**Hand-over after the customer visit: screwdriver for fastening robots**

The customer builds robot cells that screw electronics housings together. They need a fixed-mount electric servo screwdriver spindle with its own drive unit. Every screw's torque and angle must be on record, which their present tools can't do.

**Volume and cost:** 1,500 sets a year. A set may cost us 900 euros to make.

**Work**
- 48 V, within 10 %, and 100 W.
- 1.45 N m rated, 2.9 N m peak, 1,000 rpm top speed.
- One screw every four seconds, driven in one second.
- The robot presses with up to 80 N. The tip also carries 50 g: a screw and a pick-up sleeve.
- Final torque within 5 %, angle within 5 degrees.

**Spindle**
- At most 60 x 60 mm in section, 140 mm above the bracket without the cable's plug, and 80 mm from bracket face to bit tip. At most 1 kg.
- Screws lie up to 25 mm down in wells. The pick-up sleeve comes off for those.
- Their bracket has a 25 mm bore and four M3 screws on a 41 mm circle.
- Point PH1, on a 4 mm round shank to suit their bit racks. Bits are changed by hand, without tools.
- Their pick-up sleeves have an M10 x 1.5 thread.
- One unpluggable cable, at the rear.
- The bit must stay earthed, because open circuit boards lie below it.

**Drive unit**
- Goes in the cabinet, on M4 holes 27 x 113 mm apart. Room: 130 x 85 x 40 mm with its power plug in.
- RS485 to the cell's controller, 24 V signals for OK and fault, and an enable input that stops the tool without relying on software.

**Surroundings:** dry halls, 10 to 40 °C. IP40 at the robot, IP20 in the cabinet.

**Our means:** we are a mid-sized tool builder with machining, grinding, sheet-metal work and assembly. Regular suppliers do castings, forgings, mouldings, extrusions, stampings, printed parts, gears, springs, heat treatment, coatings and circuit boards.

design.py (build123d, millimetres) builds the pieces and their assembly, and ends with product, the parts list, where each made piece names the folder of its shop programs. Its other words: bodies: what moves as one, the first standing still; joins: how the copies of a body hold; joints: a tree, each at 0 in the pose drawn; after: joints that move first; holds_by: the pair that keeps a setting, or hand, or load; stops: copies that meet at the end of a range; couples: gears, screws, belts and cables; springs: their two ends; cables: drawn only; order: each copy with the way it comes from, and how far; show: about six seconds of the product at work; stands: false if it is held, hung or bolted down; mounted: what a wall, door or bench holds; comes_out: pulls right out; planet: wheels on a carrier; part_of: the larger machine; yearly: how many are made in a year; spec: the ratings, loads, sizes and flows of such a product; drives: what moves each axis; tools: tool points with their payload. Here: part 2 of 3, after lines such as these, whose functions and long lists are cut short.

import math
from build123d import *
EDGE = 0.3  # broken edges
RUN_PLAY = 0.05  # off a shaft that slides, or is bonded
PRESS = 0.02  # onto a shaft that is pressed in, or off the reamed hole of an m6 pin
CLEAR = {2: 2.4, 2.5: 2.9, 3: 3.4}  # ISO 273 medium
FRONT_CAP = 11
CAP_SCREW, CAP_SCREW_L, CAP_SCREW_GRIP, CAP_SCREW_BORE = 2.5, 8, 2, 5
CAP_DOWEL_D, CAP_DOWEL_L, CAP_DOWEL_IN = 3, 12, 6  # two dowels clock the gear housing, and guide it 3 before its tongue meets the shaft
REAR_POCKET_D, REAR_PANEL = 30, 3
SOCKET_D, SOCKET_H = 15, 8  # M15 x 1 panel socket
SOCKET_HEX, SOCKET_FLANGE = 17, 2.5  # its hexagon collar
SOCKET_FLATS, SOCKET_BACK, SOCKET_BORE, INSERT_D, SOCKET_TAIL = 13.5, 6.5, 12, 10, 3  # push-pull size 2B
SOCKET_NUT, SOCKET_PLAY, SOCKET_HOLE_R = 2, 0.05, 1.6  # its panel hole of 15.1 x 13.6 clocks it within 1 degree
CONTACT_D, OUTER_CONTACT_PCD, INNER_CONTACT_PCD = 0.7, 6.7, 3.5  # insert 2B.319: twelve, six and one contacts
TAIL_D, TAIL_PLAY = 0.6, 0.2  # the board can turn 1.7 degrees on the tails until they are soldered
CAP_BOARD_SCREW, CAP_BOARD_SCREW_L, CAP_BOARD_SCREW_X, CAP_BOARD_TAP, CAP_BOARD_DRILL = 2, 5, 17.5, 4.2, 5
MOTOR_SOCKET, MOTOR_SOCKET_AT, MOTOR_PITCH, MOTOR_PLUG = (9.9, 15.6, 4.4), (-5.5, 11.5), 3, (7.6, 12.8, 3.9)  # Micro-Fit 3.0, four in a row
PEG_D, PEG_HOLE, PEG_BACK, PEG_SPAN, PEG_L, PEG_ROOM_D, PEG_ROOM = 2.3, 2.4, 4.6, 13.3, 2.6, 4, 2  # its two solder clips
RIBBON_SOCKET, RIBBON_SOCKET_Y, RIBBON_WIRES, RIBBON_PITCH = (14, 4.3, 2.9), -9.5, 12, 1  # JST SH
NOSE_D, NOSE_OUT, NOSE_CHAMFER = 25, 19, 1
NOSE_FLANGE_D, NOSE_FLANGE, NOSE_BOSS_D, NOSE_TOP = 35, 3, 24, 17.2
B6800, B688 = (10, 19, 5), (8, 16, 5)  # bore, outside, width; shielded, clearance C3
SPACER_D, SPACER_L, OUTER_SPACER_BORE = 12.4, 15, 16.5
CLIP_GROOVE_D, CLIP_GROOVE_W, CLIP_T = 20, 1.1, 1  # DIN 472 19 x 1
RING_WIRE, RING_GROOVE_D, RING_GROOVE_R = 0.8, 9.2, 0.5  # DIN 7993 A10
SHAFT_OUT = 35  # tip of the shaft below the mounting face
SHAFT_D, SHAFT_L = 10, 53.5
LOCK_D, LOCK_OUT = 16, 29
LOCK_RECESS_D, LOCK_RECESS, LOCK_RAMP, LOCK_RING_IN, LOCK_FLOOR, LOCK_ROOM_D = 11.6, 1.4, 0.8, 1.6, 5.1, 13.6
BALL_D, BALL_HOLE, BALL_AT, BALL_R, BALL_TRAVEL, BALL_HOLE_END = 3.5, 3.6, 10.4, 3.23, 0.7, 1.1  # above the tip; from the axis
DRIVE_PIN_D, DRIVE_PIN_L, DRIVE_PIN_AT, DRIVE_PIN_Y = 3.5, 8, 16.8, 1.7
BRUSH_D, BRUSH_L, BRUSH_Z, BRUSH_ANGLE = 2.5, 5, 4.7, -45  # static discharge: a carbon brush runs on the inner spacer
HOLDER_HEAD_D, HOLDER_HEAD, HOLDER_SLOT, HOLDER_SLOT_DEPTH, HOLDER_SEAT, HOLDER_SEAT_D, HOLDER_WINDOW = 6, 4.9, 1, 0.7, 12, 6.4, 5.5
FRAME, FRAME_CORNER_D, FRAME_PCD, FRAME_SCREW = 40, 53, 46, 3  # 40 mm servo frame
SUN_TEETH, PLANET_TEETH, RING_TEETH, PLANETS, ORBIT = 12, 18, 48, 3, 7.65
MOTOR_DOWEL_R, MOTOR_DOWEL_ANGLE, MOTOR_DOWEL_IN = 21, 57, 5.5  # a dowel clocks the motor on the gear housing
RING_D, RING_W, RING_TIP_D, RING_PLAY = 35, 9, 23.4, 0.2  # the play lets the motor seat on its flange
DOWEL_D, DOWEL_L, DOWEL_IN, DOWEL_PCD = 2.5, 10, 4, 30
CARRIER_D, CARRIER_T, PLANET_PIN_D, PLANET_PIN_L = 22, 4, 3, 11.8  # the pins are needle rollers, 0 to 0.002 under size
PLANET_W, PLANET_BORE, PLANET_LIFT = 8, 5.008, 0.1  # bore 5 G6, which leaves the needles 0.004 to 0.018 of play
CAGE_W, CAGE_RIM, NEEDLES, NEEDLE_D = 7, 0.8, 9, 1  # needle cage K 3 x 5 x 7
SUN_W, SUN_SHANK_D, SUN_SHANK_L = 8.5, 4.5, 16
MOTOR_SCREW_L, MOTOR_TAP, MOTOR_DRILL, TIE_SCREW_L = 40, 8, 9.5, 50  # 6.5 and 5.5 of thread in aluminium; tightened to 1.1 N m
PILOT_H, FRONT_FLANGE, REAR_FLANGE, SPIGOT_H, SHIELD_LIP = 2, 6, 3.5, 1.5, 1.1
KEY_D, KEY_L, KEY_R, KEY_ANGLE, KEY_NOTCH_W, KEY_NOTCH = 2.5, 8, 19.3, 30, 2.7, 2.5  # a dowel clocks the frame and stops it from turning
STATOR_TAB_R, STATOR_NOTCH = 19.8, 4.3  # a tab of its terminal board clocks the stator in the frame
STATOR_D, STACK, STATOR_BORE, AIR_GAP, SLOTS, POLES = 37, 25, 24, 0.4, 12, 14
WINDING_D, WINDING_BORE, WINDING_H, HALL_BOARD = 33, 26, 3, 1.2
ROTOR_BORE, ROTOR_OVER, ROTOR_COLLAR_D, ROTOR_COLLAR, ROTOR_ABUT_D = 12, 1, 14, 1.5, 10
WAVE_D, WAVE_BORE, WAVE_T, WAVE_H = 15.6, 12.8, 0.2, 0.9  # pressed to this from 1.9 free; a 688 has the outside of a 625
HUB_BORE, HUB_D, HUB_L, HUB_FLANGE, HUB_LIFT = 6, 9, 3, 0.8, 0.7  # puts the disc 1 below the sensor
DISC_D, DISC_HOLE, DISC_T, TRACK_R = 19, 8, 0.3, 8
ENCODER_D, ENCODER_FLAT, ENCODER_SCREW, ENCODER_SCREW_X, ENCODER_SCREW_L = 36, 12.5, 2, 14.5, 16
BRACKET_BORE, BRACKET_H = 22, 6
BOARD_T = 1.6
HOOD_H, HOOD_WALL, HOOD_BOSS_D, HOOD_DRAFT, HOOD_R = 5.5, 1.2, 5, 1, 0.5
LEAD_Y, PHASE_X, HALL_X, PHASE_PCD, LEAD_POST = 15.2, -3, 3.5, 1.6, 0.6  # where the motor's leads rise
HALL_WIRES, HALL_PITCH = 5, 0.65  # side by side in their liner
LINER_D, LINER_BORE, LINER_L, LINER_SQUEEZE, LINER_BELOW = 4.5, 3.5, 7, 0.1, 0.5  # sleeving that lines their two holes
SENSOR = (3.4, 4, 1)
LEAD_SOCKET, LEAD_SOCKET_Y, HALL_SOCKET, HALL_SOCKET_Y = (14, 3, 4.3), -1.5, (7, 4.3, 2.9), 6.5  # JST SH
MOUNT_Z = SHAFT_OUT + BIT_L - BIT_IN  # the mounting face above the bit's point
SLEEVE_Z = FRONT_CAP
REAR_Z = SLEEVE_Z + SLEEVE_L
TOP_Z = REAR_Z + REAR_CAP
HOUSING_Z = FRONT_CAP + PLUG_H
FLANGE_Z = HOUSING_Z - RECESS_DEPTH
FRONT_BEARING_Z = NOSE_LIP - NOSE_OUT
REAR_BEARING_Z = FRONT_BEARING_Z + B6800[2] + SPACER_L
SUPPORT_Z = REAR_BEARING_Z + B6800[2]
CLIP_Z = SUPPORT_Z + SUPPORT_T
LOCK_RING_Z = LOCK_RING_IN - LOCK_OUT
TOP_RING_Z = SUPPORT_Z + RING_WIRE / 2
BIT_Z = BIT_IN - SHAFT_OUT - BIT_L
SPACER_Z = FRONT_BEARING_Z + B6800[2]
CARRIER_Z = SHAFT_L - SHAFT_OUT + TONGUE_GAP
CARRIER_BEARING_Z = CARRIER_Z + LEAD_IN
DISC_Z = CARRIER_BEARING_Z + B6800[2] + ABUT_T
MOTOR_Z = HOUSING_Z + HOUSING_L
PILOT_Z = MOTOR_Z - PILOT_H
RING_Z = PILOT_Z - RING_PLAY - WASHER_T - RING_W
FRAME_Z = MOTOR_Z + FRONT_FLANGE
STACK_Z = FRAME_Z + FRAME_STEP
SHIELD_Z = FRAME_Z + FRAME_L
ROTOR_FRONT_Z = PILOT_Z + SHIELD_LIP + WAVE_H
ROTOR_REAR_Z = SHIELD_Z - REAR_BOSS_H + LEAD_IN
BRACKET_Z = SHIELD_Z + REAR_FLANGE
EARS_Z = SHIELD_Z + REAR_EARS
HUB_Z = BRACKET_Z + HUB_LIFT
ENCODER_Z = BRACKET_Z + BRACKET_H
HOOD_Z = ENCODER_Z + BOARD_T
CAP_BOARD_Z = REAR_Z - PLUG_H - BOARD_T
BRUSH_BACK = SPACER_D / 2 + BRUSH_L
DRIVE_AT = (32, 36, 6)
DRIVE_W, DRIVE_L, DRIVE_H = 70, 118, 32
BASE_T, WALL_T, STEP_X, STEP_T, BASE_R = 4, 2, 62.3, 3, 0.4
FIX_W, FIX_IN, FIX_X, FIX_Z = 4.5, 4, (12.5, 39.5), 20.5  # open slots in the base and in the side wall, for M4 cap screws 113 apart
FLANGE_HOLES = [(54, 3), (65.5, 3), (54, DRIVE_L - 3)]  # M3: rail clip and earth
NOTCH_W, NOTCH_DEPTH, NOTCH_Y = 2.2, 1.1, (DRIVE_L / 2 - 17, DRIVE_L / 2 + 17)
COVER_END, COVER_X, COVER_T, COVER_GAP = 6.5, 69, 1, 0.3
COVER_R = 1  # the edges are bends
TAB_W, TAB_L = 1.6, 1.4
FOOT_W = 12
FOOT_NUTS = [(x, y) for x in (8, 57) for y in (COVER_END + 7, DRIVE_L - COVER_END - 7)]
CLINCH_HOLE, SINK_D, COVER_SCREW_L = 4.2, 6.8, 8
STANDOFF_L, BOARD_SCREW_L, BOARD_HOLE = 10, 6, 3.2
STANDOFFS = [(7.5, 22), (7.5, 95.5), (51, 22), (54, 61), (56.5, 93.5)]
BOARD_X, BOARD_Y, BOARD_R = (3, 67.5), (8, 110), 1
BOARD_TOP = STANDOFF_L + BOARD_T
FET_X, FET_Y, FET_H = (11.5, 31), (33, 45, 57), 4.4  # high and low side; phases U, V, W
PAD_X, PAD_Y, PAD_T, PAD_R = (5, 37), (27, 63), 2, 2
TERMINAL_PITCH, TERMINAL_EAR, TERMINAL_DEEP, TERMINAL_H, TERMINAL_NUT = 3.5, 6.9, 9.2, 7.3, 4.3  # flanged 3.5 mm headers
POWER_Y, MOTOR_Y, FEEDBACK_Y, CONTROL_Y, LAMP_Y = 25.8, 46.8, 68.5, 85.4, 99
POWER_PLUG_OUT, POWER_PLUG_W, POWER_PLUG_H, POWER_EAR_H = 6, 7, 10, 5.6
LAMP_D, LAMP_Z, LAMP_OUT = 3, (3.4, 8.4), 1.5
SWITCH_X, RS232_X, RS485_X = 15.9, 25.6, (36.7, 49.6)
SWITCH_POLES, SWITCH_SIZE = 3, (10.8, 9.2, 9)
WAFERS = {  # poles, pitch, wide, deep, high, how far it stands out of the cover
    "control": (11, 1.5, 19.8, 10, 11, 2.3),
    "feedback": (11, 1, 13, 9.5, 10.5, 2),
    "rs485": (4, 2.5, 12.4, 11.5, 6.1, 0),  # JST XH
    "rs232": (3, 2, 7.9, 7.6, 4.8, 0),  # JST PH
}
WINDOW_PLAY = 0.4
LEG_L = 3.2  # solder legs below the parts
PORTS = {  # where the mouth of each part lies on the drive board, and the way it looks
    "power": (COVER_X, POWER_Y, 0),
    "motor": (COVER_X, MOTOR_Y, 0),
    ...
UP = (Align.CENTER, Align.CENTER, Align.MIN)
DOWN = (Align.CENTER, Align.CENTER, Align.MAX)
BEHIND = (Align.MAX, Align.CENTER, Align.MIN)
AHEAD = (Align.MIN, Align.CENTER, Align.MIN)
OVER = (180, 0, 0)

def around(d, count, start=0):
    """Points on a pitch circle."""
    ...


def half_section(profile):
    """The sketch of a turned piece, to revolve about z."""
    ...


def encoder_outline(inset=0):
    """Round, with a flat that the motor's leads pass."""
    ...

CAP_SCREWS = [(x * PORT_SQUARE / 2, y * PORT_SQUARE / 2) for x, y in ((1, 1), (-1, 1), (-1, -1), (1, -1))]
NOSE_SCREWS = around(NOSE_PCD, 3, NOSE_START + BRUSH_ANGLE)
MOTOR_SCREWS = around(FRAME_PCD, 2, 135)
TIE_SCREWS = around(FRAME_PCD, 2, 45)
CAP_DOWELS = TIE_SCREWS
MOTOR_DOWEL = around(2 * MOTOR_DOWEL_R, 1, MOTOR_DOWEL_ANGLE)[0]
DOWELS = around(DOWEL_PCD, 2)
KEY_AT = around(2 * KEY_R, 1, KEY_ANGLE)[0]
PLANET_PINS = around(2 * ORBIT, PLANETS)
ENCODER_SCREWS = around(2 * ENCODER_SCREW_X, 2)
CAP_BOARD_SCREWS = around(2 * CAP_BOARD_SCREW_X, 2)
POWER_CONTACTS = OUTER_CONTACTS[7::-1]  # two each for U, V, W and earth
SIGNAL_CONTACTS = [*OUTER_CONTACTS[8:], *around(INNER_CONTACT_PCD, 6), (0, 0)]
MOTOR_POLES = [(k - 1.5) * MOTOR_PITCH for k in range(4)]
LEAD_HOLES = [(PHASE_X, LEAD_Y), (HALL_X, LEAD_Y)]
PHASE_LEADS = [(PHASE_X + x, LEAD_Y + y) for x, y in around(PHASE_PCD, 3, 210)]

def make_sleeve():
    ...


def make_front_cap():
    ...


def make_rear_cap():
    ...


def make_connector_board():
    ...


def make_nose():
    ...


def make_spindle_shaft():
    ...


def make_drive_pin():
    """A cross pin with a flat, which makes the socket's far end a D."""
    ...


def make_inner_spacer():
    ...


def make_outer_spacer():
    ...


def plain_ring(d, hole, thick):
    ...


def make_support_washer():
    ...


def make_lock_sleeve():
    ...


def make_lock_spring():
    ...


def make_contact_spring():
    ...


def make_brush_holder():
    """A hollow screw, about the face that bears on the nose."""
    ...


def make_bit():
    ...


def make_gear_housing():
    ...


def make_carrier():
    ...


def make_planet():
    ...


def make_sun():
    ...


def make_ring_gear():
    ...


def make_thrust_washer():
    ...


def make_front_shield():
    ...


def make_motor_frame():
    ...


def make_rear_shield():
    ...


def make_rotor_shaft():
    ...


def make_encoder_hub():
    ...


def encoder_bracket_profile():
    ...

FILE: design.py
def make_encoder_bracket():
    with BuildPart() as bracket:
        revolve(half_section(encoder_bracket_profile()), Axis.Z)
        with Locations((0, ENCODER_FLAT)):
            Box(ENCODER_D, ENCODER_D, BRACKET_H, align=(Align.CENTER, Align.MIN, Align.MIN), mode=Mode.SUBTRACT)
        with Locations(*ENCODER_SCREWS):
            Cylinder(CLEAR[ENCODER_SCREW] / 2, BRACKET_H, align=UP, mode=Mode.SUBTRACT)
    return bracket.part


def make_encoder_board():
    with BuildPart() as board:
        with BuildSketch():
            add(encoder_outline())
            with Locations(*ENCODER_SCREWS):
                Circle(ENCODER_SCREW / 2 + 0.1, mode=Mode.SUBTRACT)
        extrude(amount=BOARD_T)
    return board.part


def make_encoder_cover():
    room, lean = HOOD_H - HOOD_WALL, math.tan(math.radians(HOOD_DRAFT))
    with BuildSketch() as inside:
        add(encoder_outline(HOOD_WALL))
        with Locations(*[(side * (ENCODER_SCREW_X + HOOD_BOSS_D / 2), 0) for side in (-1, 1)]):  # bosses, joined to the wall
            SlotCenterToCenter(HOOD_BOSS_D, HOOD_BOSS_D, mode=Mode.SUBTRACT)
        fillet([v for v in inside.vertices() if math.hypot(v.X, v.Y) > ENCODER_D / 2 - HOOD_WALL - EDGE], 2 * HOOD_R)
    with BuildPart() as hollow:
        extrude(inside.sketch, amount=room, taper=HOOD_DRAFT)
        fillet(hollow.faces().sort_by(Axis.Z)[-1].edges(), HOOD_R)
    with BuildPart() as cover:
        extrude(encoder_outline(), amount=HOOD_H, taper=HOOD_DRAFT)
        add(hollow.part, mode=Mode.SUBTRACT)
        with Locations(*ENCODER_SCREWS):
            Cone(CLEAR[ENCODER_SCREW] / 2 + HOOD_H * lean, CLEAR[ENCODER_SCREW] / 2, HOOD_H, align=UP, mode=Mode.SUBTRACT)
        with Locations((0, LEAD_SOCKET_Y, room)):  # window for the encoder's plug
            Box(LEAD_SOCKET[0] + 1, LEAD_SOCKET[1] + 1, HOOD_WALL, align=UP, mode=Mode.SUBTRACT)
        with BuildSketch(Plane.XZ.offset(-ENCODER_FLAT)):  # notch for the Hall lead
            with Locations((HALL_X, 0)):
                Trapezoid(6, 3.5, 85, align=(Align.CENTER, Align.MIN))
        extrude(amount=2 * HOOD_WALL, both=True, mode=Mode.SUBTRACT)
    return cover.part


# ================================================================ drive
def base_section():
    with BuildSketch(Plane.XZ) as section:
        Polygon((0, 0), (DRIVE_W, 0), (DRIVE_W, STEP_T), (STEP_X, STEP_T), (STEP_X, BASE_T), (WALL_T, BASE_T), (WALL_T, DRIVE_H), (0, DRIVE_H), align=None)
        fillet(section.vertices(), BASE_R)
    return section.sketch


def make_drive_base():
    with BuildPart() as base:
        extrude(base_section(), amount=DRIVE_L, dir=(0, 1, 0))
        with BuildSketch():
            with Locations(*[(x, y) for x in FIX_X for y in (0, DRIVE_L)]):
                SlotCenterToCenter(2 * FIX_IN, FIX_W, rotation=90)
            with Locations(*FLANGE_HOLES):
                Circle(3 / 2)
            with Locations(*STANDOFFS):
                Circle(CLINCH_HOLE / 2)
        extrude(amount=BASE_T, mode=Mode.SUBTRACT)
        with BuildSketch(Plane.YZ):
            with Locations((0, FIX_Z), (DRIVE_L, FIX_Z)):
                SlotCenterToCenter(2 * FIX_IN, FIX_W)
            with Locations(*[(y, DRIVE_H) for y in NOTCH_Y]):
                Rectangle(NOTCH_W, 2 * NOTCH_DEPTH)
        extrude(amount=WALL_T, mode=Mode.SUBTRACT)
        with Locations(*[Location((x, y, 0), OVER) for x, y in FOOT_NUTS]):
            CounterSinkHole(CLEAR[3] / 2, SINK_D / 2, BASE_T, 90)
    return base.part


def terminal_width(poles):
    return (poles - 1) * TERMINAL_PITCH + 2 * TERMINAL_EAR


def stepped_window(parts):
    """One opening for parts side by side, each given as (middle, width, height above the board); it steps just beside the taller one."""
    low, p = BOARD_TOP - WINDOW_PLAY, WINDOW_PLAY
    corners = [(parts[0][0] - parts[0][1] / 2 - p, low), (parts[0][0] - parts[0][1] / 2 - p, BOARD_TOP + parts[0][2] + p)]
    for (a, a_wide, a_high), (b, b_wide, b_high) in zip(parts, parts[1:]):
        if a_high != b_high:
            step = b - b_wide / 2 - p if b_high > a_high else a + a_wide / 2 + p
            corners += [(step, BOARD_TOP + a_high + p), (step, BOARD_TOP + b_high + p)]
    last = parts[-1][0] + parts[-1][1] / 2 + p
    return corners + [(last, BOARD_TOP + parts[-1][2] + p), (last, low)]


SIDE_WINDOW = stepped_window([(POWER_Y, terminal_width(2), TERMINAL_H), (MOTOR_Y, terminal_width(4), TERMINAL_H),
                              (FEEDBACK_Y, WAFERS["feedback"][2], WAFERS["feedback"][4]), (CONTROL_Y, WAFERS["control"][2], WAFERS["control"][4])])
TOP_WINDOW = stepped_window([(SWITCH_X, SWITCH_SIZE[1], SWITCH_SIZE[2]), (RS232_X, WAFERS["rs232"][2], WAFERS["rs232"][4]), *[(x, WAFERS["rs485"][2], WAFERS["rs485"][4]) for x in RS485_X]])
LAMP_HOLES = [(LAMP_Y, BOARD_TOP + z) for z in LAMP_Z]
LAMP_HOLE_D = LAMP_D + 2 * WINDOW_PLAY
COVER_LEFT = WALL_T + COVER_GAP
BEND = COVER_R + COVER_T


def make_drive_cover():
    near, far, t, inner = COVER_END, DRIVE_L - COVER_END, COVER_T, COVER_X - BEND
    with BuildPart() as cover:
        with BuildSketch(Plane.YZ.offset(COVER_LEFT)):  # face, both ends and their feet
            with Locations((DRIVE_L / 2, (BASE_T + DRIVE_H) / 2)):
                RectangleRounded(far - near, DRIVE_H - BASE_T, BEND)
                RectangleRounded(far - near - 2 * t, DRIVE_H - BASE_T - 2 * t, COVER_R, mode=Mode.SUBTRACT)
            with Locations((DRIVE_L / 2, BASE_T)):
                Rectangle(far - near - 2 * FOOT_W, 4 * t, mode=Mode.SUBTRACT)
        extrude(amount=inner - COVER_LEFT)
        with BuildSketch(Plane.XZ.offset(-near - BEND)):  # bend to the connector side
            with Locations((inner, DRIVE_H - BEND)):
                Circle(BEND)
                Circle(COVER_R, mode=Mode.SUBTRACT)
                Rectangle(BEND, BEND, align=Align.MIN, mode=Mode.INTERSECT)
        extrude(amount=-(far - near - 2 * BEND))
        with BuildSketch(Plane.YZ.offset(COVER_X - t)):  # connector side
            Polygon((near, STEP_T), (far, STEP_T), (far, DRIVE_H - BEND - COVER_GAP), (far - BEND, DRIVE_H - BEND - COVER_GAP), (far - BEND, DRIVE_H - BEND),
                    (near + BEND, DRIVE_H - BEND), (near + BEND, DRIVE_H - BEND - COVER_GAP), (near, DRIVE_H - BEND - COVER_GAP), align=None)
            Polygon(*SIDE_WINDOW[::-1], align=None, mode=Mode.SUBTRACT)
            with Locations(*LAMP_HOLES):
                Circle(LAMP_HOLE_D / 2, mode=Mode.SUBTRACT)
        extrude(amount=t)
        with Locations(*[(inner, y, BASE_T + BEND + COVER_GAP) for y in (near + t / 2, far - t / 2)]):  # ears that close the corners
            Box(COVER_R - COVER_GAP, t, DRIVE_H - BASE_T - 2 * BEND - 2 * COVER_GAP, align=AHEAD)
        with Locations(*[(COVER_LEFT, y, DRIVE_H - t) for y in NOTCH_Y]):  # tabs in the side wall's notches
            Box(TAB_L, TAB_W, t, align=BEHIND)
        with BuildSketch(Plane.XZ.offset(-far)):
            Polygon(*TOP_WINDOW[::-1], align=None)
        extrude(amount=t, mode=Mode.SUBTRACT)
        with Locations(*[(x, y, BASE_T) for x, y in FOOT_NUTS]):
            Cylinder(CLINCH_HOLE / 2, t, align=UP, mode=Mode.SUBTRACT)
    return cover.part


def port_legs(port):
    """A part's solder legs from its mouth, in the order of their numbers, and the hole that they need."""
    kind = port.split()[0]
    if kind in WAFERS:
        poles, pitch, _, deep, _, _ = WAFERS[kind]
        return [(1 - deep + (1.8 * (k % 2) if pitch < 1.5 else 0), (k - (poles - 1) / 2) * pitch) for k in range(poles)], 0.6 if pitch < 1.5 else 0.7 if pitch < 2 else 0.9
    if kind == "lamps":
        return [(-2, -1.27), (-2, 1.27), (-4.54, -1.27), (-4.54, 1.27)], 0.9
    if kind == "switches":
        return [(x, (k - (SWITCH_POLES - 1) / 2) * 2.54) for x in (-3.3, -10.92) for k in range(SWITCH_POLES)], 0.8
    poles = 2 if kind == "power" else 4
    return [(1.2 - TERMINAL_DEEP, (k - (poles - 1) / 2) * TERMINAL_PITCH) for k in range(poles)], 1.2


def port_place(port):
    x, y, turn = PORTS[port]
    return Location((x, y, 0), (0, 0, turn))


def make_drive_board():
    with BuildPart() as board:
        with BuildSketch():
            with Locations((sum(BOARD_X) / 2, sum(BOARD_Y) / 2)):
                RectangleRounded(BOARD_X[1] - BOARD_X[0], BOARD_Y[1] - BOARD_Y[0], BOARD_R)
            with Locations(*STANDOFFS):
                Circle(BOARD_HOLE / 2, mode=Mode.SUBTRACT)
            for port in PORTS:
                legs, hole = port_legs(port)
                with Locations(port_place(port)), Locations(*legs):
                    Circle(hole / 2, mode=Mode.SUBTRACT)
        extrude(amount=BOARD_T)
    return board.part


def make_thermal_pad():
    with BuildPart() as pad:
        with BuildSketch():
            RectangleRounded(PAD_X[1] - PAD_X[0], PAD_Y[1] - PAD_Y[0], PAD_R)
        extrude(amount=PAD_T)
    return pad.part


# ================================================================ bought: fasteners and bearings
def make_cap_screw(d, length):
    """ISO 4762."""
    head, key = {2.5: (4.5, 2), 3: (5.5, 2.5)}[d]
    with BuildPart() as screw:
        revolve(half_section([(0, -length), (d, -length, 0.12 * d), (d, 0), (head, 0), (head, d, 0.08 * d), (0, d)]), Axis.Z)
        with BuildSketch(Plane.XY.offset(d)):
            RegularPolygon(key / 2, 6, major_radius=False)
        extrude(amount=-0.55 * d, mode=Mode.SUBTRACT)
    return screw.part


def make_pan_screw(d, length):
    """ISO 7045."""
    head, high = {2: (4, 1.6), 3: (5.6, 2.4)}[d]
    with BuildPart() as screw:
        revolve(half_section([(0, -length), (d, -length, 0.12 * d), (d, 0), (head, 0), (head, high), (0, high)]), Axis.Z)
        fillet(screw.faces().sort_by(Axis.Z)[-1].edges(), 0.5 * high)
        with Locations((0, 0, high)):
            for turn in (0, 90):
                Box(d, 0.25 * d, 0.6 * high, rotation=(0, 0, turn), align=DOWN, mode=Mode.SUBTRACT)
    return screw.part


def make_countersunk_screw(length):
    """ISO 10642 M3."""
    with BuildPart() as screw:
        revolve(half_section([(0, -length), (3, -length, EDGE), (3, -1.86), (6.72, 0), (0, 0)]), Axis.Z)
        with BuildSketch():
            RegularPolygon(1, 6, major_radius=False)
        extrude(amount=-1.3, mode=Mode.SUBTRACT)
    return screw.part


def make_clinch_nut():
    with BuildPart() as nut:
        revolve(half_section([(3, -0.9), (CLINCH_HOLE, -0.9), (CLINCH_HOLE, 0), (6.3, 0), (6.3, 1.5), (3, 1.5)]), Axis.Z)
    return nut.part


def make_standoff():
    with BuildPart() as standoff:
        revolve(half_section([(3, 0), (CLINCH_HOLE, 0), (CLINCH_HOLE, STANDOFF_L), (3, STANDOFF_L)]), Axis.Z)
    return standoff.part


def make_dowel(d, length):
    """ISO 8734, or a needle roller DIN 5402."""
    with BuildPart() as pin:
        revolve(half_section([(0, 0), (d, 0, 0.1 * d), (d, length, 0.1 * d), (0, length)]), Axis.Z)
    return pin.part


def make_ball(d):
    with BuildPart() as ball:
        Sphere(d / 2)
    return ball.part


def make_brush():
    with BuildPart() as brush:
        revolve(half_section([(0, 0), (BRUSH_D, 0, 0.2), (BRUSH_D, BRUSH_L), (0, BRUSH_L)]), Axis.Z)
    return brush.part


def make_inner_ring(bore, outside, width):
    d = bore + 0.32 * (outside - bore)
    with BuildPart() as ring:
        revolve(half_section([(bore, 0), (d, 0), (d, width), (bore, width)]), Axis.Z)
    return ring.part


def make_outer_ring(bore, outside, width):
    """With its balls and shields."""
    d = bore + 0.32 * (outside - bore) + 0.1
    with BuildPart() as ring:
        revolve(half_section([(d, 0), (outside, 0, EDGE), (outside, width, EDGE), (d, width)]), Axis.Z)
    return ring.part


def make_needle_cage():
    orbit = (PLANET_PIN_D + PLANET_BORE) / 2
    with BuildPart() as cage:
        revolve(half_section([(orbit - 0.6, 0), (orbit + 0.6, 0), (orbit + 0.6, CAGE_W), (orbit - 0.6, CAGE_W)]), Axis.Z)
        with Locations((0, 0, CAGE_RIM)), PolarLocations(orbit / 2, NEEDLES):
            Cylinder(NEEDLE_D / 2, CAGE_W - 2 * CAGE_RIM, align=UP)
    return cage.part


def make_bore_circlip():
    """DIN 472 19 x 1."""
    outer, lug, band, hole, gap = CLIP_GROOVE_D / 2, 4.1, 2.2, 2, 5
    reach, across = outer - lug + hole, gap / 2 + hole
    turn = math.asin(across / reach)
    with BuildPart() as ring:
        with BuildSketch() as flat:
            Circle(outer + band)
            with Locations((0, -0.2 * band)):
                Circle(outer - 0.8 * band, mode=Mode.SUBTRACT)
            with Locations(Location((0, 0, 0), (0, 0, math.degrees(turn)))), Locations((-gap / 4, -outer)):
                Rectangle(2 * hole + gap / 2, 2 * lug)
            mirror(about=Plane.YZ)
            Circle(outer, mode=Mode.INTERSECT)
            Rectangle(gap, 2 * outer, align=(Align.CENTER, Align.MAX), mode=Mode.SUBTRACT)
            fillet(flat.vertices(), 0.2 * band)
            with Locations(*[(side * across, -reach * math.cos(turn)) for side in (-1, 1)]):
                Circle(hole / 2, mode=Mode.SUBTRACT)
        extrude(amount=CLIP_T)
    return ring.part


def make_wire_ring():
    """DIN 7993 A10."""
    gap = math.degrees(2 * math.asin(2 / SHAFT_D))
    with BuildPart() as ring:
        Torus(SHAFT_D / 2, RING_WIRE / 2, major_angle=360 - gap, rotation=(0, 0, gap / 2))
    return ring.part


def make_wave_washer():
    wave, turns = (WAVE_H - WAVE_T) / 2, [math.radians(10 * k) for k in range(36)]
    rims = [Edge.make_spline([(d / 2 * math.cos(a), d / 2 * math.sin(a), wave + wave * math.cos(3 * a)) for a in turns], periodic=True) for d in (WAVE_BORE, WAVE_D)]
    with BuildPart() as washer:
        extrude(Face.make_surface_from_curves(*rims), amount=WAVE_T, dir=(0, 0, 1))
    return washer.part


TAG_T, TAG_REACH, TAG_RISE = 0.4, 5, 5


def make_earth_tag():
    with BuildPart() as tag:
        Cylinder(3, TAG_T, align=UP)
        Box(TAG_REACH, 2.4, TAG_T, align=BEHIND)
        with Locations((-TAG_REACH, 0, 0)):
            Box(TAG_T, 2.4, TAG_RISE, align=AHEAD)
        Cylinder(1.6, TAG_T, align=UP, mode=Mode.SUBTRACT)
    return tag.part


# ================================================================ bought: frameless motor, encoder parts, spindle socket
def make_stator():
    with BuildPart() as stack:
        with BuildSketch():
            Circle((STATOR_D - RUN_PLAY) / 2)
            Circle(STATOR_BORE / 2, mode=Mode.SUBTRACT)
            with PolarLocations(STATOR_BORE / 2, SLOTS):  # slot mouths between the teeth
                Rectangle(1.8, 1.2, mode=Mode.SUBTRACT)
        extrude(amount=STACK)
    return stack.part


def make_windings():
    with BuildPart() as windings:
        for z in (-WINDING_H, STACK):
            revolve(half_section([(WINDING_BORE, z, 0.8), (WINDING_D, z, 0.8), (WINDING_D, z + WINDING_H, 0.8), (WINDING_BORE, z + WINDING_H, 0.8)]), Axis.Z)
        with Locations((0, 0, -WINDING_H), (0, 0, STACK + WINDING_H)), PolarLocations((WINDING_D + WINDING_BORE) / 4, SLOTS):  # between the coils
            Box(WINDING_D - WINDING_BORE, 0.8, 1.5 * WINDING_H, mode=Mode.SUBTRACT)
    return windings.part


def make_hall_board():
    """Star point, lead terminals, a locating tab, and three Hall sensors that reach down beside the magnets."""
    with BuildPart() as board:
        revolve(half_section([(STATOR_BORE, 0), (WINDING_D + 1, 0), (WINDING_D + 1, HALL_BOARD), (STATOR_BORE, HALL_BOARD)]), Axis.Z)
        with PolarLocations(STATOR_BORE / 2 + 0.45, 3, -90 - 240 / POLES, 720 / POLES):
            Box(0.8, 2.8, WINDING_H - 0.2, align=DOWN)
        with PolarLocations(WINDING_D / 2, 1, KEY_ANGLE):
            Box(STATOR_TAB_R - WINDING_D / 2, KEY_D, HALL_BOARD, align=AHEAD)
        with Locations(*[(x, y, HALL_BOARD) for x, y in PHASE_LEADS]):
            Cylinder(0.6, LEAD_POST, align=UP)
        with Locations((HALL_X, LEAD_Y, HALL_BOARD)):
            Box(HALL_WIRES * HALL_PITCH, 1, LEAD_POST, align=UP)
    return board.part


def make_lead_liner():
    return plain_ring(LINER_D, LINER_BORE, LINER_L)


def make_rotor():
    outer = STATOR_BORE / 2 - AIR_GAP
    with BuildPart() as rotor:
        with BuildSketch():
            Circle(outer)
            Circle(ROTOR_BORE / 2, mode=Mode.SUBTRACT)
            with PolarLocations(outer, POLES):  # between the magnets
                Rectangle(4.4, 0.5, mode=Mode.SUBTRACT)
        extrude(amount=STACK + 2 * ROTOR_OVER)
    return rotor.part


def make_code_disc():
    with BuildPart() as disc:
        revolve(half_section([(DISC_HOLE, 0), (DISC_D, 0), (DISC_D, DISC_T), (DISC_HOLE, DISC_T)]), Axis.Z)
    return disc.part


def make_encoder_sensor():
    with BuildPart() as sensor:
        Box(*SENSOR, align=DOWN)
    return sensor.part


SH_FLOOR, SH_GRIP = 1.3, 2  # behind a plug in its socket; of a top-entry plug above it


def make_lead_socket():
    with BuildPart() as socket:
        Box(*LEAD_SOCKET, align=UP)
        with Locations((0, 0, SH_FLOOR)):
            Box(LEAD_SOCKET[0] - 1, LEAD_SOCKET[1] - 1, LEAD_SOCKET[2], align=UP, mode=Mode.SUBTRACT)
    return socket.part


def make_lead_plug():
    with BuildPart() as plug:
        with Locations((0, 0, SH_FLOOR)):
            Box(LEAD_SOCKET[0] - 1 + 2 * PRESS, LEAD_SOCKET[1] - 1 + 2 * PRESS, LEAD_SOCKET[2] - SH_FLOOR, align=UP)
        with Locations((0, 0, LEAD_SOCKET[2])):
            Box(LEAD_SOCKET[0], LEAD_SOCKET[1] - 0.2, SH_GRIP, align=UP)
    return plug.part


def make_side_socket(wide, deep, high):
    with BuildPart() as socket:
        Box(wide, deep, high, align=UP)
        with Locations((0, SH_FLOOR, 0.5)):
            Box(wide - 1, deep, high - 1, align=UP, mode=Mode.SUBTRACT)
    return socket.part


def make_side_plug(wide, deep, high):
    with BuildPart() as plug:
        with Locations((0, SH_FLOOR, 0.5 - PRESS)):
            Box(wide - 1 + 2 * PRESS, deep, high - 1 + 2 * PRESS, align=UP)
    return plug.part


MOTOR_NOSE, LATCH_BACK, LATCH_H, LATCH_W = (6.4, 12, 2.8), 3, 0.8, 3.4


def make_motor_socket():
    """Its mouth lies at x = 0 and looks along +x."""
    deep, _, high = MOTOR_SOCKET
    with BuildPart() as socket:
        Box(*MOTOR_SOCKET, align=BEHIND)
        with Locations((0, 0, (high - MOTOR_NOSE[2]) / 2 - RUN_PLAY)):
            Box(*(size + 2 * RUN_PLAY for size in MOTOR_NOSE), align=BEHIND, mode=Mode.SUBTRACT)
        with BuildSketch(Plane.XZ):  # ramp for the plug's latch
            Polygon((-LATCH_BACK, high), (0, high), (-LATCH_BACK, high + LATCH_H), align=None)
        extrude(amount=LATCH_W / 4, both=True)
        with Locations(*[(-deep, y, 0) for y in MOTOR_POLES]):  # solder tails and clips
            Box(1.4, 0.6, 0.4, align=BEHIND)
        with Locations(*[(-PEG_BACK, side * PEG_SPAN / 2, 0) for side in (-1, 1)]):
            Cylinder(PEG_D / 2, PEG_L, align=DOWN)
    return socket.part


def make_motor_plug():
    high, long = MOTOR_SOCKET[2], MOTOR_PLUG[0]
    hook, arm = -LATCH_BACK - 0.1, high + LATCH_H + 0.1
    with BuildPart() as plug:
        with Locations((0, 0, high / 2)):
            Box(*MOTOR_NOSE, align=(Align.MAX, Align.CENTER, Align.CENTER))
            Box(*MOTOR_PLUG, align=(Align.MIN, Align.CENTER, Align.CENTER))
        with BuildSketch(Plane.XZ):  # latch
            Polygon((long, high / 2), (long, arm + 0.8), (hook - 1.5, arm + 0.8), (hook - 1.5, arm), (hook, high + 0.1), (hook, arm), (long - 1.2, arm), (long - 1.2, high / 2), align=None)
        extrude(amount=LATCH_W / 2, both=True)
    return plug.part


def make_socket_shell():
    corners = SOCKET_HEX / math.cos(math.radians(30))
    with BuildPart() as shell:
        with BuildSketch():
            RegularPolygon(SOCKET_HEX / 2, 6, major_radius=False)
        extrude(amount=SOCKET_FLANGE)
        revolve(half_section([(0, 0), (corners + 1, 0), (corners + 1, SOCKET_FLANGE / 2), (SOCKET_HEX - 1, SOCKET_FLANGE), (0, SOCKET_FLANGE)]), Axis.Z, mode=Mode.INTERSECT)
        revolve(half_section([(0, -SOCKET_BACK), (SOCKET_D, -SOCKET_BACK, EDGE), (SOCKET_D, SOCKET_H, 0.2), (0, SOCKET_H)]), Axis.Z)
        revolve(half_section([(0, -SOCKET_BACK), (INSERT_D, -SOCKET_BACK), (INSERT_D, 0), (SOCKET_BORE, 0), (SOCKET_BORE, SOCKET_H - EDGE), (SOCKET_BORE + 2 * EDGE, SOCKET_H), (0, SOCKET_H)]),
                Axis.Z, mode=Mode.SUBTRACT)
        with PolarLocations(SOCKET_FLATS / 2, 2, 90):
            Box(SOCKET_D, SOCKET_D, SOCKET_BACK, align=(Align.MIN, Align.CENTER, Align.MAX), mode=Mode.SUBTRACT)
        with Locations((0, SOCKET_BORE / 2, SOCKET_H)):  # keyway for the plug
            Box(1.8, 1.4, SOCKET_H - 2, align=DOWN, mode=Mode.SUBTRACT)
    return shell.part


def make_socket_insert():
    with BuildPart() as insert:
        with BuildSketch(Plane.XY.offset(-SOCKET_BACK)):
            Circle(INSERT_D / 2)
            with Locations(*POWER_CONTACTS, *SIGNAL_CONTACTS):
                Circle((CONTACT_D - PRESS) / 2, mode=Mode.SUBTRACT)
        extrude(amount=SOCKET_BACK)
    return insert.part


def make_socket_pin():
    low, top = -SOCKET_BACK - SOCKET_TAIL, SOCKET_H / 2
    with BuildPart() as pin:
        revolve(half_section([(0, low), (TAIL_D, low), (TAIL_D, -SOCKET_BACK), (CONTACT_D, -SOCKET_BACK), (CONTACT_D, top, CONTACT_D / 4), (0, top)]), Axis.Z)
    return pin.part


def make_socket_nut():
    with BuildPart() as nut:
        with BuildSketch():
            RegularPolygon(SOCKET_HEX / 2, 6, major_radius=False)
            Circle(SOCKET_D / 2, mode=Mode.SUBTRACT)
        extrude(amount=SOCKET_NUT)
    return nut.part


# ================================================================ bought: parts of the drive board; the mouth lies at x = 0 and looks along +x
def make_header_pin(port, row=0):
    """One pole about its own middle: up through the board, then forward to just behind the mouth."""
    back, kind = port_legs(port)[0][row][0], port.split()[0]
    high, wire = (0.6 * WAFERS[kind][4], min(0.3 * WAFERS[kind][1], 0.6)) if kind in WAFERS else (TERMINAL_H / 2, TERMINAL_PIN)
    with BuildPart() as pin:
        with Locations((back, 0, -LEG_L)):
            Box(wire, wire, LEG_L + high + wire / 2, align=UP)
        with Locations((back, 0, high - wire / 2)):
            Box(-1 - back, wire, wire, align=AHEAD)
    return pin.part


def poles_of(port):
    return [Location((0, y, 0)) for _, y in port_legs(port)[0]]


def make_wafer(kind):
    _, _, wide, deep, high, out = WAFERS[kind]
    wall = 0.8
    with BuildPart() as wafer:
        Box(deep, wide, high, align=BEHIND)
        with Locations((0, 0, wall)):
            Box(out + (1 if out else deep / 2), wide - 2 * wall, high - 2 * wall, align=BEHIND, mode=Mode.SUBTRACT)
        with Locations((0, 0, high - wall)):  # open to the plug's latch
            Box(out or 2, wide - (4 if out else 6) * wall, wall, align=BEHIND, mode=Mode.SUBTRACT)
        for row in (0, 1):
            with Locations(*poles_of(kind)[row::2]):
                add(make_header_pin(kind, row), mode=Mode.SUBTRACT)
    return wafer.part


TERMINAL_DEPTH, TERMINAL_WALL, TERMINAL_PIN = 6.5, 1, 0.8
TERMINAL_RIB = 0.8  # keying ribs between the poles


def terminal_nuts(poles):
    return [side * ((poles - 1) * TERMINAL_PITCH / 2 + TERMINAL_NUT) for side in (-1, 1)]


def make_terminal_header(port):
    poles = len(port_legs(port)[0])
    with BuildPart() as header:
        Box(TERMINAL_DEEP, terminal_width(poles), TERMINAL_H, align=BEHIND)
        with Locations((0, 0, TERMINAL_WALL)):
            Box(TERMINAL_DEPTH, poles * TERMINAL_PITCH + 0.2, TERMINAL_H - 2 * TERMINAL_WALL, align=BEHIND, mode=Mode.SUBTRACT)
        with GridLocations(0, TERMINAL_PITCH, 1, poles - 1):
            Box(TERMINAL_DEPTH, TERMINAL_RIB, TERMINAL_WALL + TERMINAL_RIB, align=BEHIND)
        with BuildSketch(Plane.YZ):  # M2 nuts in the flanges
            with Locations(*[(y, TERMINAL_H / 2) for y in terminal_nuts(poles)]):
                Circle(1)
        extrude(amount=-TERMINAL_DEPTH, mode=Mode.SUBTRACT)
        with Locations(*poles_of(port)):
            add(make_header_pin(port), mode=Mode.SUBTRACT)
    return header.part

PLUG_SCREW_SEAT, PLUG_SCREW_L = 3.5, 8


def make_power_plug():
    mid = TERMINAL_H / 2
    with BuildPart() as plug:
        with Locations((0, 0, mid)):
            Box(POWER_PLUG_OUT - 0.5, terminal_width(2) - 0.4, POWER_EAR_H, align=(Align.MIN, Align.CENTER, Align.CENTER))
            Box(POWER_PLUG_OUT, POWER_PLUG_W, POWER_PLUG_H, align=(Align.MIN, Align.CENTER, Align.CENTER))
            Box(TERMINAL_DEPTH - 0.3, POWER_PLUG_W, TERMINAL_H - 2 * TERMINAL_WALL - 0.2, align=(Align.MAX, Align.CENTER, Align.CENTER))
        Box(TERMINAL_DEPTH, TERMINAL_RIB + 0.2, TERMINAL_WALL + TERMINAL_RIB + 0.1, align=BEHIND, mode=Mode.SUBTRACT)  # groove for the header's rib
        for x, d in ((0, 2.2), (PLUG_SCREW_SEAT, 3.6)):  # captive flange screws
            with BuildSketch(Plane.YZ.offset(x)):
                with Locations(*[(y, mid) for y in terminal_nuts(2)]):
                    Circle(d / 2)
            extrude(amount=POWER_PLUG_OUT, mode=Mode.SUBTRACT)
        with Locations(*[(POWER_PLUG_OUT, y, mid - 1.5) for _, y in port_legs("power")[0]]):  # wire entries
            Box(4.5, 2.4, 3, align=BEHIND, mode=Mode.SUBTRACT)
        with Locations(*poles_of("power")):
            add(make_header_pin("power"), mode=Mode.SUBTRACT)
    return plug.part


def make_plug_screw():
    with BuildPart() as screw:
        revolve(half_section([(0, -PLUG_SCREW_L), (2, -PLUG_SCREW_L, 0.2), (2, 0), (3.3, 0), (3.3, 2, 0.2), (0, 2)]), Axis.Z)
        with Locations((0, 0, 2)):
            Box(4, 0.6, 0.8, align=DOWN, mode=Mode.SUBTRACT)
    return screw.part


def make_lamps():
    reach = COVER_GAP + COVER_T + LAMP_OUT - LAMP_D / 2
    with BuildPart() as lamps:
        Box(6.2, 4.6, LAMP_Z[1] + 2.3, align=BEHIND)
        with BuildSketch(Plane.YZ):
            with Locations(*[(0, z) for z in LAMP_Z]):
                Circle(LAMP_D / 2)
        extrude(amount=reach + LAMP_D / 2)
        fillet(lamps.faces().group_by(Axis.X)[-1].edges(), LAMP_D / 2 - 0.2)
        with Locations(*port_legs("lamps")[0]):
            Box(0.5, 0.5, LEG_L, align=DOWN)
    return lamps.part


def make_switches():
    lever, legs = 1.7, port_legs("switches")[0]
    with BuildPart() as switches:
        with Locations((-lever, 0, 0)):
            Box(*SWITCH_SIZE, align=BEHIND)
        with Locations(*[(0, y, SWITCH_SIZE[2] - 3) for _, y in legs[:SWITCH_POLES]]):
            Box(lever, 1.5, 1.5, align=BEHIND)
        with Locations(*legs):
            Box(0.3, 0.6, LEG_L, align=DOWN)
    return switches.part


def make_mosfet():
    """TO-263, about the middle of its body."""
    with BuildPart() as fet:
        with Locations((4.8, 0, 0)):
            Box(9, 10, FET_H, align=BEHIND)
            Box(1.4, 9.6, 1.3, align=AHEAD)
        with BuildSketch(Plane.XZ.offset(-0.4)) as lead:
            Polygon((-4.2, 2.4), (-4.2, 2.9), (-6.2, 2.9), (-7.2, 0.5), (-9.4, 0.5), (-9.4, 0), (-6.9, 0), (-5.9, 2.4), align=None)
        for y in (-2.54, 2.54):
            extrude(lead.sketch.moved(Location((0, y, 0))), amount=0.8, dir=(0, -1, 0))
    return fet.part


# ================================================================ assembly
def at(z, x=0, y=0, turn=(0, 0, 0)):
    """A place in the spindle, from the middle of its mounting face."""
    return Location((x, y, MOUNT_Z + z), turn)


def spot(z, x=0, y=0):
    return [x, y, MOUNT_Z + z]


def on_brush(r):
    """A place on the brush's axis, looking outward."""
    return at(BRUSH_Z, turn=(0, 0, BRUSH_ANGLE)) * Location((r, 0, 0), (0, 90, 0))


DRIVE = Location(DRIVE_AT, (90, 0, 0))


def on_board(port):
    return DRIVE * Location((0, 0, BOARD_TOP)) * port_place(port)


if __name__ == "__main__":
    cap_screw, motor_screw, tie_screw = make_cap_screw(CAP_SCREW, CAP_SCREW_L), make_cap_screw(FRAME_SCREW, MOTOR_SCREW_L), make_cap_screw(FRAME_SCREW, TIE_SCREW_L)
    encoder_screw, board_screw, cover_screw = make_pan_screw(ENCODER_SCREW, ENCODER_SCREW_L), make_pan_screw(3, BOARD_SCREW_L), make_countersunk_screw(COVER_SCREW_L)
    inner_6800, outer_6800, inner_688, outer_688 = make_inner_ring(*B6800), make_outer_ring(*B6800), make_inner_ring(*B688), make_outer_ring(*B688)
    planet, planet_pin, dowel, wire_ring = make_planet(), make_dowel(PLANET_PIN_D, PLANET_PIN_L), make_dowel(DOWEL_D, DOWEL_L), make_wire_ring()
    liner, cap_board_screw, cap_dowel = make_lead_liner(), make_pan_screw(CAP_BOARD_SCREW, CAP_BOARD_SCREW_L), make_dowel(CAP_DOWEL_D, CAP_DOWEL_L)
    needle_cage, power_pin, signal_pin = make_needle_cage(), make_socket_pin(), make_socket_pin()
    standoff, clinch_nut, mosfet, plug_screw = make_standoff(), make_clinch_nut(), make_mosfet(), make_plug_screw()
    rs485, long_pin, short_pin = make_wafer("rs485"), make_header_pin("feedback"), make_header_pin("feedback", 1)
    terminal_pin, control_pin, rs485_pin, rs232_pin = (make_header_pin(port) for port in ("power", "control", "rs485", "rs232"))
    nose_bearings, rotor_bearings = (FRONT_BEARING_Z, REAR_BEARING_Z), (ROTOR_FRONT_Z, ROTOR_REAR_Z)
    assembly = Compound(children=[
        at(0) * make_front_cap(),  # Front cap-1
        at(SLEEVE_Z) * make_sleeve(),  # Sleeve-1
        at(REAR_Z) * make_rear_cap(),  # Rear cap-1
        *[at(FRONT_CAP - CAP_SCREW_GRIP, x, y, OVER) * cap_screw for x, y in CAP_SCREWS],  # Cap screw
        *[at(REAR_Z + CAP_SCREW_GRIP, x, y) * cap_screw for x, y in CAP_SCREWS],  # Cap screw
        *[at(HOUSING_Z - CAP_DOWEL_IN, x, y) * cap_dowel for x, y in CAP_DOWELS],  # Cap dowel
        at(-NOSE_OUT, turn=(0, 0, BRUSH_ANGLE)) * make_nose(),  # Nose-1
        *[at(FLANGE_Z + NOSE_FLANGE, x, y) * cap_screw for x, y in NOSE_SCREWS],  # Nose screw
        *[at(z) * outer_6800 for z in nose_bearings],  # Nose bearing outer ring
        *[at(z) * inner_6800 for z in nose_bearings],  # Nose bearing inner ring
        at(SPACER_Z) * make_inner_spacer(),  # Inner spacer-1
        at(SPACER_Z, turn=(0, 0, BRUSH_ANGLE)) * make_outer_spacer(),  # Outer spacer-1
        at(SUPPORT_Z) * make_support_washer(),  # Support washer-1
        at(CLIP_Z + CLIP_GROOVE_W - CLIP_T) * make_bore_circlip(),  # Bore circlip-1
        at(-SHAFT_OUT) * make_spindle_shaft(),  # Spindle shaft-1
        *[at(z) * wire_ring for z in (LOCK_RING_Z, TOP_RING_Z)],  # Wire snap ring
        at(DRIVE_PIN_AT - SHAFT_OUT, -DRIVE_PIN_L / 2, DRIVE_PIN_Y, (0, 90, 0)) * make_drive_pin(),  # Drive pin-1
        at(BALL_AT - SHAFT_OUT, BALL_R) * make_ball(BALL_D),  # Lock ball-1
        at(-LOCK_OUT) * make_lock_sleeve(),  # Lock sleeve-1
        at(LOCK_FLOOR - LOCK_OUT) * make_lock_spring(),  # Lock spring-1
        at(BIT_Z) * make_bit(),  # Bit-1
        on_brush(SPACER_D / 2) * make_brush(),  # Earthing brush-1
        on_brush(BRUSH_BACK) * make_contact_spring(),  # Contact spring-1
        on_brush(HOLDER_SEAT) * make_brush_holder(),  # Brush holder-1
        at(HOUSING_Z) * make_gear_housing(),  # Gear housing-1
        at(CARRIER_BEARING_Z) * outer_6800,  # Carrier bearing outer ring-1
        at(CARRIER_BEARING_Z) * inner_6800,  # Carrier bearing inner ring-1
        at(CARRIER_Z) * make_carrier(),  # Planet carrier-1
        *[at(DISC_Z, x, y) * planet_pin for x, y in PLANET_PINS],  # Planet pin
        *[at(DISC_Z + CARRIER_T + PLANET_LIFT, x, y, (0, 0, 180 / PLANET_TEETH)) * planet for x, y in PLANET_PINS],  # Planet gear
        *[at(DISC_Z + CARRIER_T + PLANET_LIFT + (PLANET_W - CAGE_W) / 2, x, y) * needle_cage for x, y in PLANET_PINS],  # Planet needle bearing
        at(RING_Z) * make_ring_gear(),  # Ring gear-1
        *[at(RING_Z - DOWEL_IN, x, y) * dowel for x, y in DOWELS],  # Ring dowel
        at(MOTOR_Z - MOTOR_DOWEL_IN, *MOTOR_DOWEL) * dowel,  # Motor dowel-1
        at(RING_Z + RING_W) * make_thrust_washer(),  # Thrust washer-1
        at(PILOT_Z - SUN_W) * make_sun(),  # Sun gear-1
        at(MOTOR_Z) * make_front_shield(),  # Front shield-1
        at(MOTOR_Z, *KEY_AT) * make_dowel(KEY_D, KEY_L),  # Frame dowel-1
        at(FRAME_Z) * make_motor_frame(),  # Motor frame-1
        at(SHIELD_Z) * make_rear_shield(),  # Rear shield-1
        *[at(FRAME_Z, x, y) * motor_screw for x, y in MOTOR_SCREWS],  # Motor screw
        at(EARS_Z, *TIE_SCREWS[1], (0, 0, -90)) * make_earth_tag(),  # Earth tag-1
        *[at(EARS_Z + under, x, y) * tie_screw for (x, y), under in zip(TIE_SCREWS, (0, TAG_T))],  # Tie screw
        *[at(SHIELD_Z - SPIGOT_H - LINER_BELOW, x, y) * liner for x, y in LEAD_HOLES],  # Lead liner
        at(STACK_Z) * make_stator(),  # Motor stator-1
        at(STACK_Z) * make_windings(),  # Motor windings-1
        at(STACK_Z + STACK + WINDING_H) * make_hall_board(),  # Motor Hall board-1
        at(STACK_Z - ROTOR_OVER) * make_rotor(),  # Motor rotor-1
        at(PILOT_Z) * make_rotor_shaft(),  # Rotor shaft-1
        *[at(z) * outer_688 for z in rotor_bearings],  # Rotor bearing outer ring
        *[at(z) * inner_688 for z in rotor_bearings],  # Rotor bearing inner ring
        at(ROTOR_FRONT_Z - WAVE_H) * make_wave_washer(),  # Wave washer-1
        at(HUB_Z) * make_encoder_hub(),  # Encoder hub-1
        at(HUB_Z + HUB_L) * make_code_disc(),  # Code disc-1
        at(BRACKET_Z) * make_encoder_bracket(),  # Encoder bracket-1
        at(ENCODER_Z) * make_encoder_board(),  # Encoder board-1
        at(ENCODER_Z, -TRACK_R) * make_encoder_sensor(),  # Encoder sensor-1
        at(HOOD_Z, 0, LEAD_SOCKET_Y) * make_lead_socket(),  # Encoder socket-1
        at(HOOD_Z, 0, LEAD_SOCKET_Y) * make_lead_plug(),  # Encoder plug-1
        at(HOOD_Z, HALL_X, HALL_SOCKET_Y) * make_side_socket(*HALL_SOCKET),  # Hall socket-1
        at(HOOD_Z, HALL_X, HALL_SOCKET_Y) * make_side_plug(*HALL_SOCKET),  # Hall plug-1
        at(HOOD_Z) * make_encoder_cover(),  # Encoder cover-1
        *[at(HOOD_Z + HOOD_H, x, y) * encoder_screw for x, y in ENCODER_SCREWS],  # Encoder screw
        at(TOP_Z) * make_socket_shell(),  # Connector shell-1
        at(TOP_Z) * make_socket_insert(),  # Connector insert-1
        *[at(TOP_Z, x, y) * power_pin for x, y in POWER_CONTACTS],  # Connector power pin
        *[at(TOP_Z, x, y) * signal_pin for x, y in SIGNAL_CONTACTS],  # Connector signal pin
        at(TOP_Z - REAR_PANEL - SOCKET_NUT) * make_socket_nut(),  # Connector nut-1
        at(CAP_BOARD_Z) * make_connector_board(),  # Connector board-1
        *[at(CAP_BOARD_Z, x, y, OVER) * cap_board_screw for x, y in CAP_BOARD_SCREWS],  # Connector board screw
        at(CAP_BOARD_Z, *MOTOR_SOCKET_AT, OVER) * make_motor_socket(),  # Motor socket-1
        at(CAP_BOARD_Z, *MOTOR_SOCKET_AT, OVER) * make_motor_plug(),  # Motor plug-1
        at(CAP_BOARD_Z, 0, RIBBON_SOCKET_Y, OVER) * make_side_socket(*RIBBON_SOCKET),  # Ribbon socket-1
        at(CAP_BOARD_Z, 0, RIBBON_SOCKET_Y, OVER) * make_side_plug(*RIBBON_SOCKET),  # Ribbon plug-1
        DRIVE * make_drive_base(),  # Drive base-1
        DRIVE * make_drive_cover(),  # Drive cover-1
        *[DRIVE * Location((x, y, BASE_T + COVER_T)) * clinch_nut for x, y in FOOT_NUTS],  # Clinch nut
        *[DRIVE * Location((x, y, (SINK_D - 6.72) / 2), OVER) * cover_screw for x, y in FOOT_NUTS],  # Cover screw
        *[DRIVE * Location((x, y, 0)) * standoff for x, y in STANDOFFS],  # Standoff
        DRIVE * Location((sum(PAD_X) / 2, sum(PAD_Y) / 2, BASE_T)) * make_thermal_pad(),  # Thermal pad-1
        DRIVE * Location((0, 0, STANDOFF_L)) * make_drive_board(),  # Drive board-1
        *[DRIVE * Location((x, y, BOARD_TOP)) * board_screw for x, y in STANDOFFS],  # Board screw
        *[DRIVE * Location((x, y, STANDOFF_L), (0, 180, 0)) * mosfet for y in FET_Y for x in FET_X],  # MOSFET
        on_board("power") * make_terminal_header("power"),  # Power header-1
        *[on_board("power") * pole * terminal_pin for pole in poles_of("power")],  # Power header pin
        on_board("power") * make_power_plug(),  # Power plug-1
        *[on_board("power") * Location((PLUG_SCREW_SEAT, y, TERMINAL_H / 2), (0, 90, 0)) * plug_screw for y in terminal_nuts(2)],  # Power plug screw
        on_board("motor") * make_terminal_header("motor"),  # Motor header-1
        *[on_board("motor") * pole * terminal_pin for pole in poles_of("motor")],  # Motor header pin
        on_board("feedback") * make_wafer("feedback"),  # Encoder header-1
        *[on_board("feedback") * pole * long_pin for pole in poles_of("feedback")[0::2]],  # Encoder header long pin
        *[on_board("feedback") * pole * short_pin for pole in poles_of("feedback")[1::2]],  # Encoder header short pin
        on_board("control") * make_wafer("control"),  # Control header-1
        *[on_board("control") * pole * control_pin for pole in poles_of("control")],  # Control header pin
        *[on_board(port) * rs485 for port in ("rs485 1", "rs485 2")],  # RS485 header
        *[on_board(port) * pole * rs485_pin for port in ("rs485 1", "rs485 2") for pole in poles_of(port)],  # RS485 header pin
        on_board("rs232") * make_wafer("rs232"),  # RS232 header-1
        *[on_board("rs232") * pole * rs232_pin for pole in poles_of("rs232")],  # RS232 header pin
        on_board("lamps") * make_lamps(),  # Status lamps-1
        on_board("switches") * make_switches(),  # Setting switches-1
    ])


# ================================================================ product
def made(name, material, finish, **more):
    return {name: {"folder": name.lower().replace(" ", "_"), "material": material, "finish": finish, **more}}


def bought(what, material, finish, grams, **more):
    return {"bought": what, "material": material, "finish": finish, "grams": grams, **more}


def copies(name, first, last):
    return [f"{name}-{k}" for k in range(first, last + 1)]


def step(*names, way=(0, 0, 1), travel=30, **more):
    return {"put": list(names), "from": list(way), "travel": travel, **more}


BLUE, BLACK = "#1591e6 anodised aluminium", "#1c1c1e anodised aluminium"
MOTOR = "frameless servo motor 37 x 25, bore 12, 48 V, 100 W, wound for 6000 rpm, 0.32 N m at 4.4 A, 0.95 N m peak, Hall sensors"
CONNECTOR = "circular push-pull connector size 2B, M15 x 1, panel socket with board tails, insert 319: 19 pins of 0.7, 5 A each, 125 V"
POWER_HEADER = "pluggable terminal header, 2 poles, 3.5 mm, threaded flanges, 160 V, 8 A"
POWER_PLUG = "pluggable terminal plug, 2 poles, 3.5 mm, flange screws, 160 V, 8 A"
MOTOR_HEADER = "pluggable terminal header, 4 poles, 3.5 mm, threaded flanges, 160 V, 8 A"
FEEDBACK_HEADER = "shrouded wafer header, 11 poles, 1 mm, side entry, 50 V, 1 A"
CONTROL_HEADER = "shrouded wafer header, 11 poles, 1.5 mm, side entry, 50 V, 1 A"
RS485_HEADER = "JST XH header, 4 poles, 2.5 mm, side entry, 3 A"
RS232_HEADER = "JST PH header, 3 poles, 2 mm, side entry, 2 A"
AXIS, BELOW, RIGHT, FRONT, BACK = [0, 0, 1], (0, 0, -1), (1, 0, 0), (0, -1, 0), (0, 1, 0)
BRUSH_WAY = (*around(2, 1, BRUSH_ANGLE)[0], 0)
HEADERS = [
    ("Power header-1", *copies("Power header pin", 1, 2)),
    ("Motor header-1", *copies("Motor header pin", 1, 4)),
    ("Encoder header-1", *copies("Encoder header long pin", 1, 6), *copies("Encoder header short pin", 1, 5)),
    ("Control header-1", *copies("Control header pin", 1, 11)),
    ("RS485 header-1", *copies("RS485 header pin", 1, 4)),
    ("RS485 header-2", *copies("RS485 header pin", 5, 8)),
    ("RS232 header-1", *copies("RS232 header pin", 1, 3)),
]
CONNECTOR_PINS = copies("Connector power pin", 1, len(POWER_CONTACTS)) + copies("Connector signal pin", 1, len(SIGNAL_CONTACTS))
POWER_WIRE, RIBBON_WIRE, LEAD_BEND = 1.3, 0.6, 3.15  # diameters; bend radius in diameters
LOOP_X, LOOP_STEP, LOOP_LOW, LOOP_HIGH, LOOP_SAG, LOOP_LANE, LOOP_PITCH = 13.5, 2.2, 92.8, 101.4, 2.4, 17.8, 1.6  # slack of the phase leads, beside the encoder
EARTH_X, EARTH_TURN, EARTH_HIGH, EARTH_LOW = -19.8, 10.5, 99.7, 97.1  # the earth lead runs round the encoder
RIBBON_HIGH, RIBBON_LOW, RIBBON_DOWN, RIBBON_UP = 103, 91.3, -18.5, -22.3  # the ribbon's slack hangs beside the encoder
HALL_LOW, HALL_OUT = 91.5, 21.8  # the Hall wires' loop leaves 12 to spare for their plug
LEAD_Z = STACK_Z + STACK + WINDING_H + HALL_BOARD + LEAD_POST
HALL_PLUG_Z, HALL_PLUG_Y = HOOD_Z + HALL_SOCKET[2] / 2, HALL_SOCKET_Y + HALL_SOCKET[1] / 2 + SH_FLOOR
RIBBON_PLUG_Z, RIBBON_PLUG_Y = CAP_BOARD_Z - RIBBON_SOCKET[2] / 2, RIBBON_SOCKET_Y - RIBBON_SOCKET[1] / 2 - SH_FLOOR
MOTOR_PLUG_Z, MOTOR_PLUG_X = CAP_BOARD_Z - MOTOR_SOCKET[2] / 2, MOTOR_SOCKET_AT[0] + MOTOR_PLUG[0]
TAG_X, TAG_Y = TIE_SCREWS[1][0], TIE_SCREWS[1][1] + TAG_REACH - TAG_T / 2


def lead(d, finish, *corners):
    """Straight runs between these corners of the spindle's inside, with a bend at each."""
    points = [Vector(spot(z, x, y)) for x, y, z in corners]
    ways = [(b - a).normalized() for a, b in zip(points, points[1:])]
    through = [(points[0], ways[0])]
    for corner, before, after in zip(points[1:], ways, ways[1:]):
        back = LEAD_BEND * d * math.tan(math.radians(before.get_angle(after)) / 2)
        through += [(corner - before * back, before), (corner + after * back, after)]
    through.append((points[-1], ways[-1]))
    kept = [a for a, b in zip(through, through[1:]) if (b[0] - a[0]).length > d / 2] + through[-1:]
    return {"d": d, "finish": finish, "through": [["housing", list(point), list(way)] for point, way in kept]}


def phase_lead(k, finish):
    (x, y), lane, pole = PHASE_LEADS[k], LOOP_LANE + k * LOOP_PITCH, MOTOR_SOCKET_AT[1] + MOTOR_POLES[k]
    turn, low, high = LOOP_X + k * LOOP_STEP, LOOP_LOW + k % 2 * LOOP_PITCH, LOOP_HIGH + min(k, 1) * LOOP_PITCH
    return lead(POWER_WIRE, finish, (x, y, LEAD_Z), (x, y, low), (-LOOP_X, lane, low), (-LOOP_X, lane, high), (turn, lane, high - LOOP_SAG),
                (turn, pole, MOTOR_PLUG_Z), (MOTOR_PLUG_X, pole, MOTOR_PLUG_Z))


def earth_lead():
    pole = MOTOR_SOCKET_AT[1] + MOTOR_POLES[3]
    return lead(POWER_WIRE, "green plastic", (TAG_X, TAG_Y, EARS_Z + TAG_RISE), (TAG_X, TAG_Y, EARTH_HIGH), (EARTH_X, 0, EARTH_HIGH), (EARTH_X, pole, EARTH_HIGH), (EARTH_TURN, pole, EARTH_LOW),
                (EARTH_TURN, pole, MOTOR_PLUG_Z), (MOTOR_PLUG_X, pole, MOTOR_PLUG_Z))


def hall_wire(k):
    start, pole = HALL_X + k * HALL_PITCH, HALL_X + k * RIBBON_PITCH
    return lead(RIBBON_WIRE, "blue plastic", (start, LEAD_Y, LEAD_Z), (start, LEAD_Y, HALL_LOW), (pole, HALL_OUT, HALL_LOW), (pole, HALL_OUT, HALL_PLUG_Z), (pole, HALL_PLUG_Y, HALL_PLUG_Z))
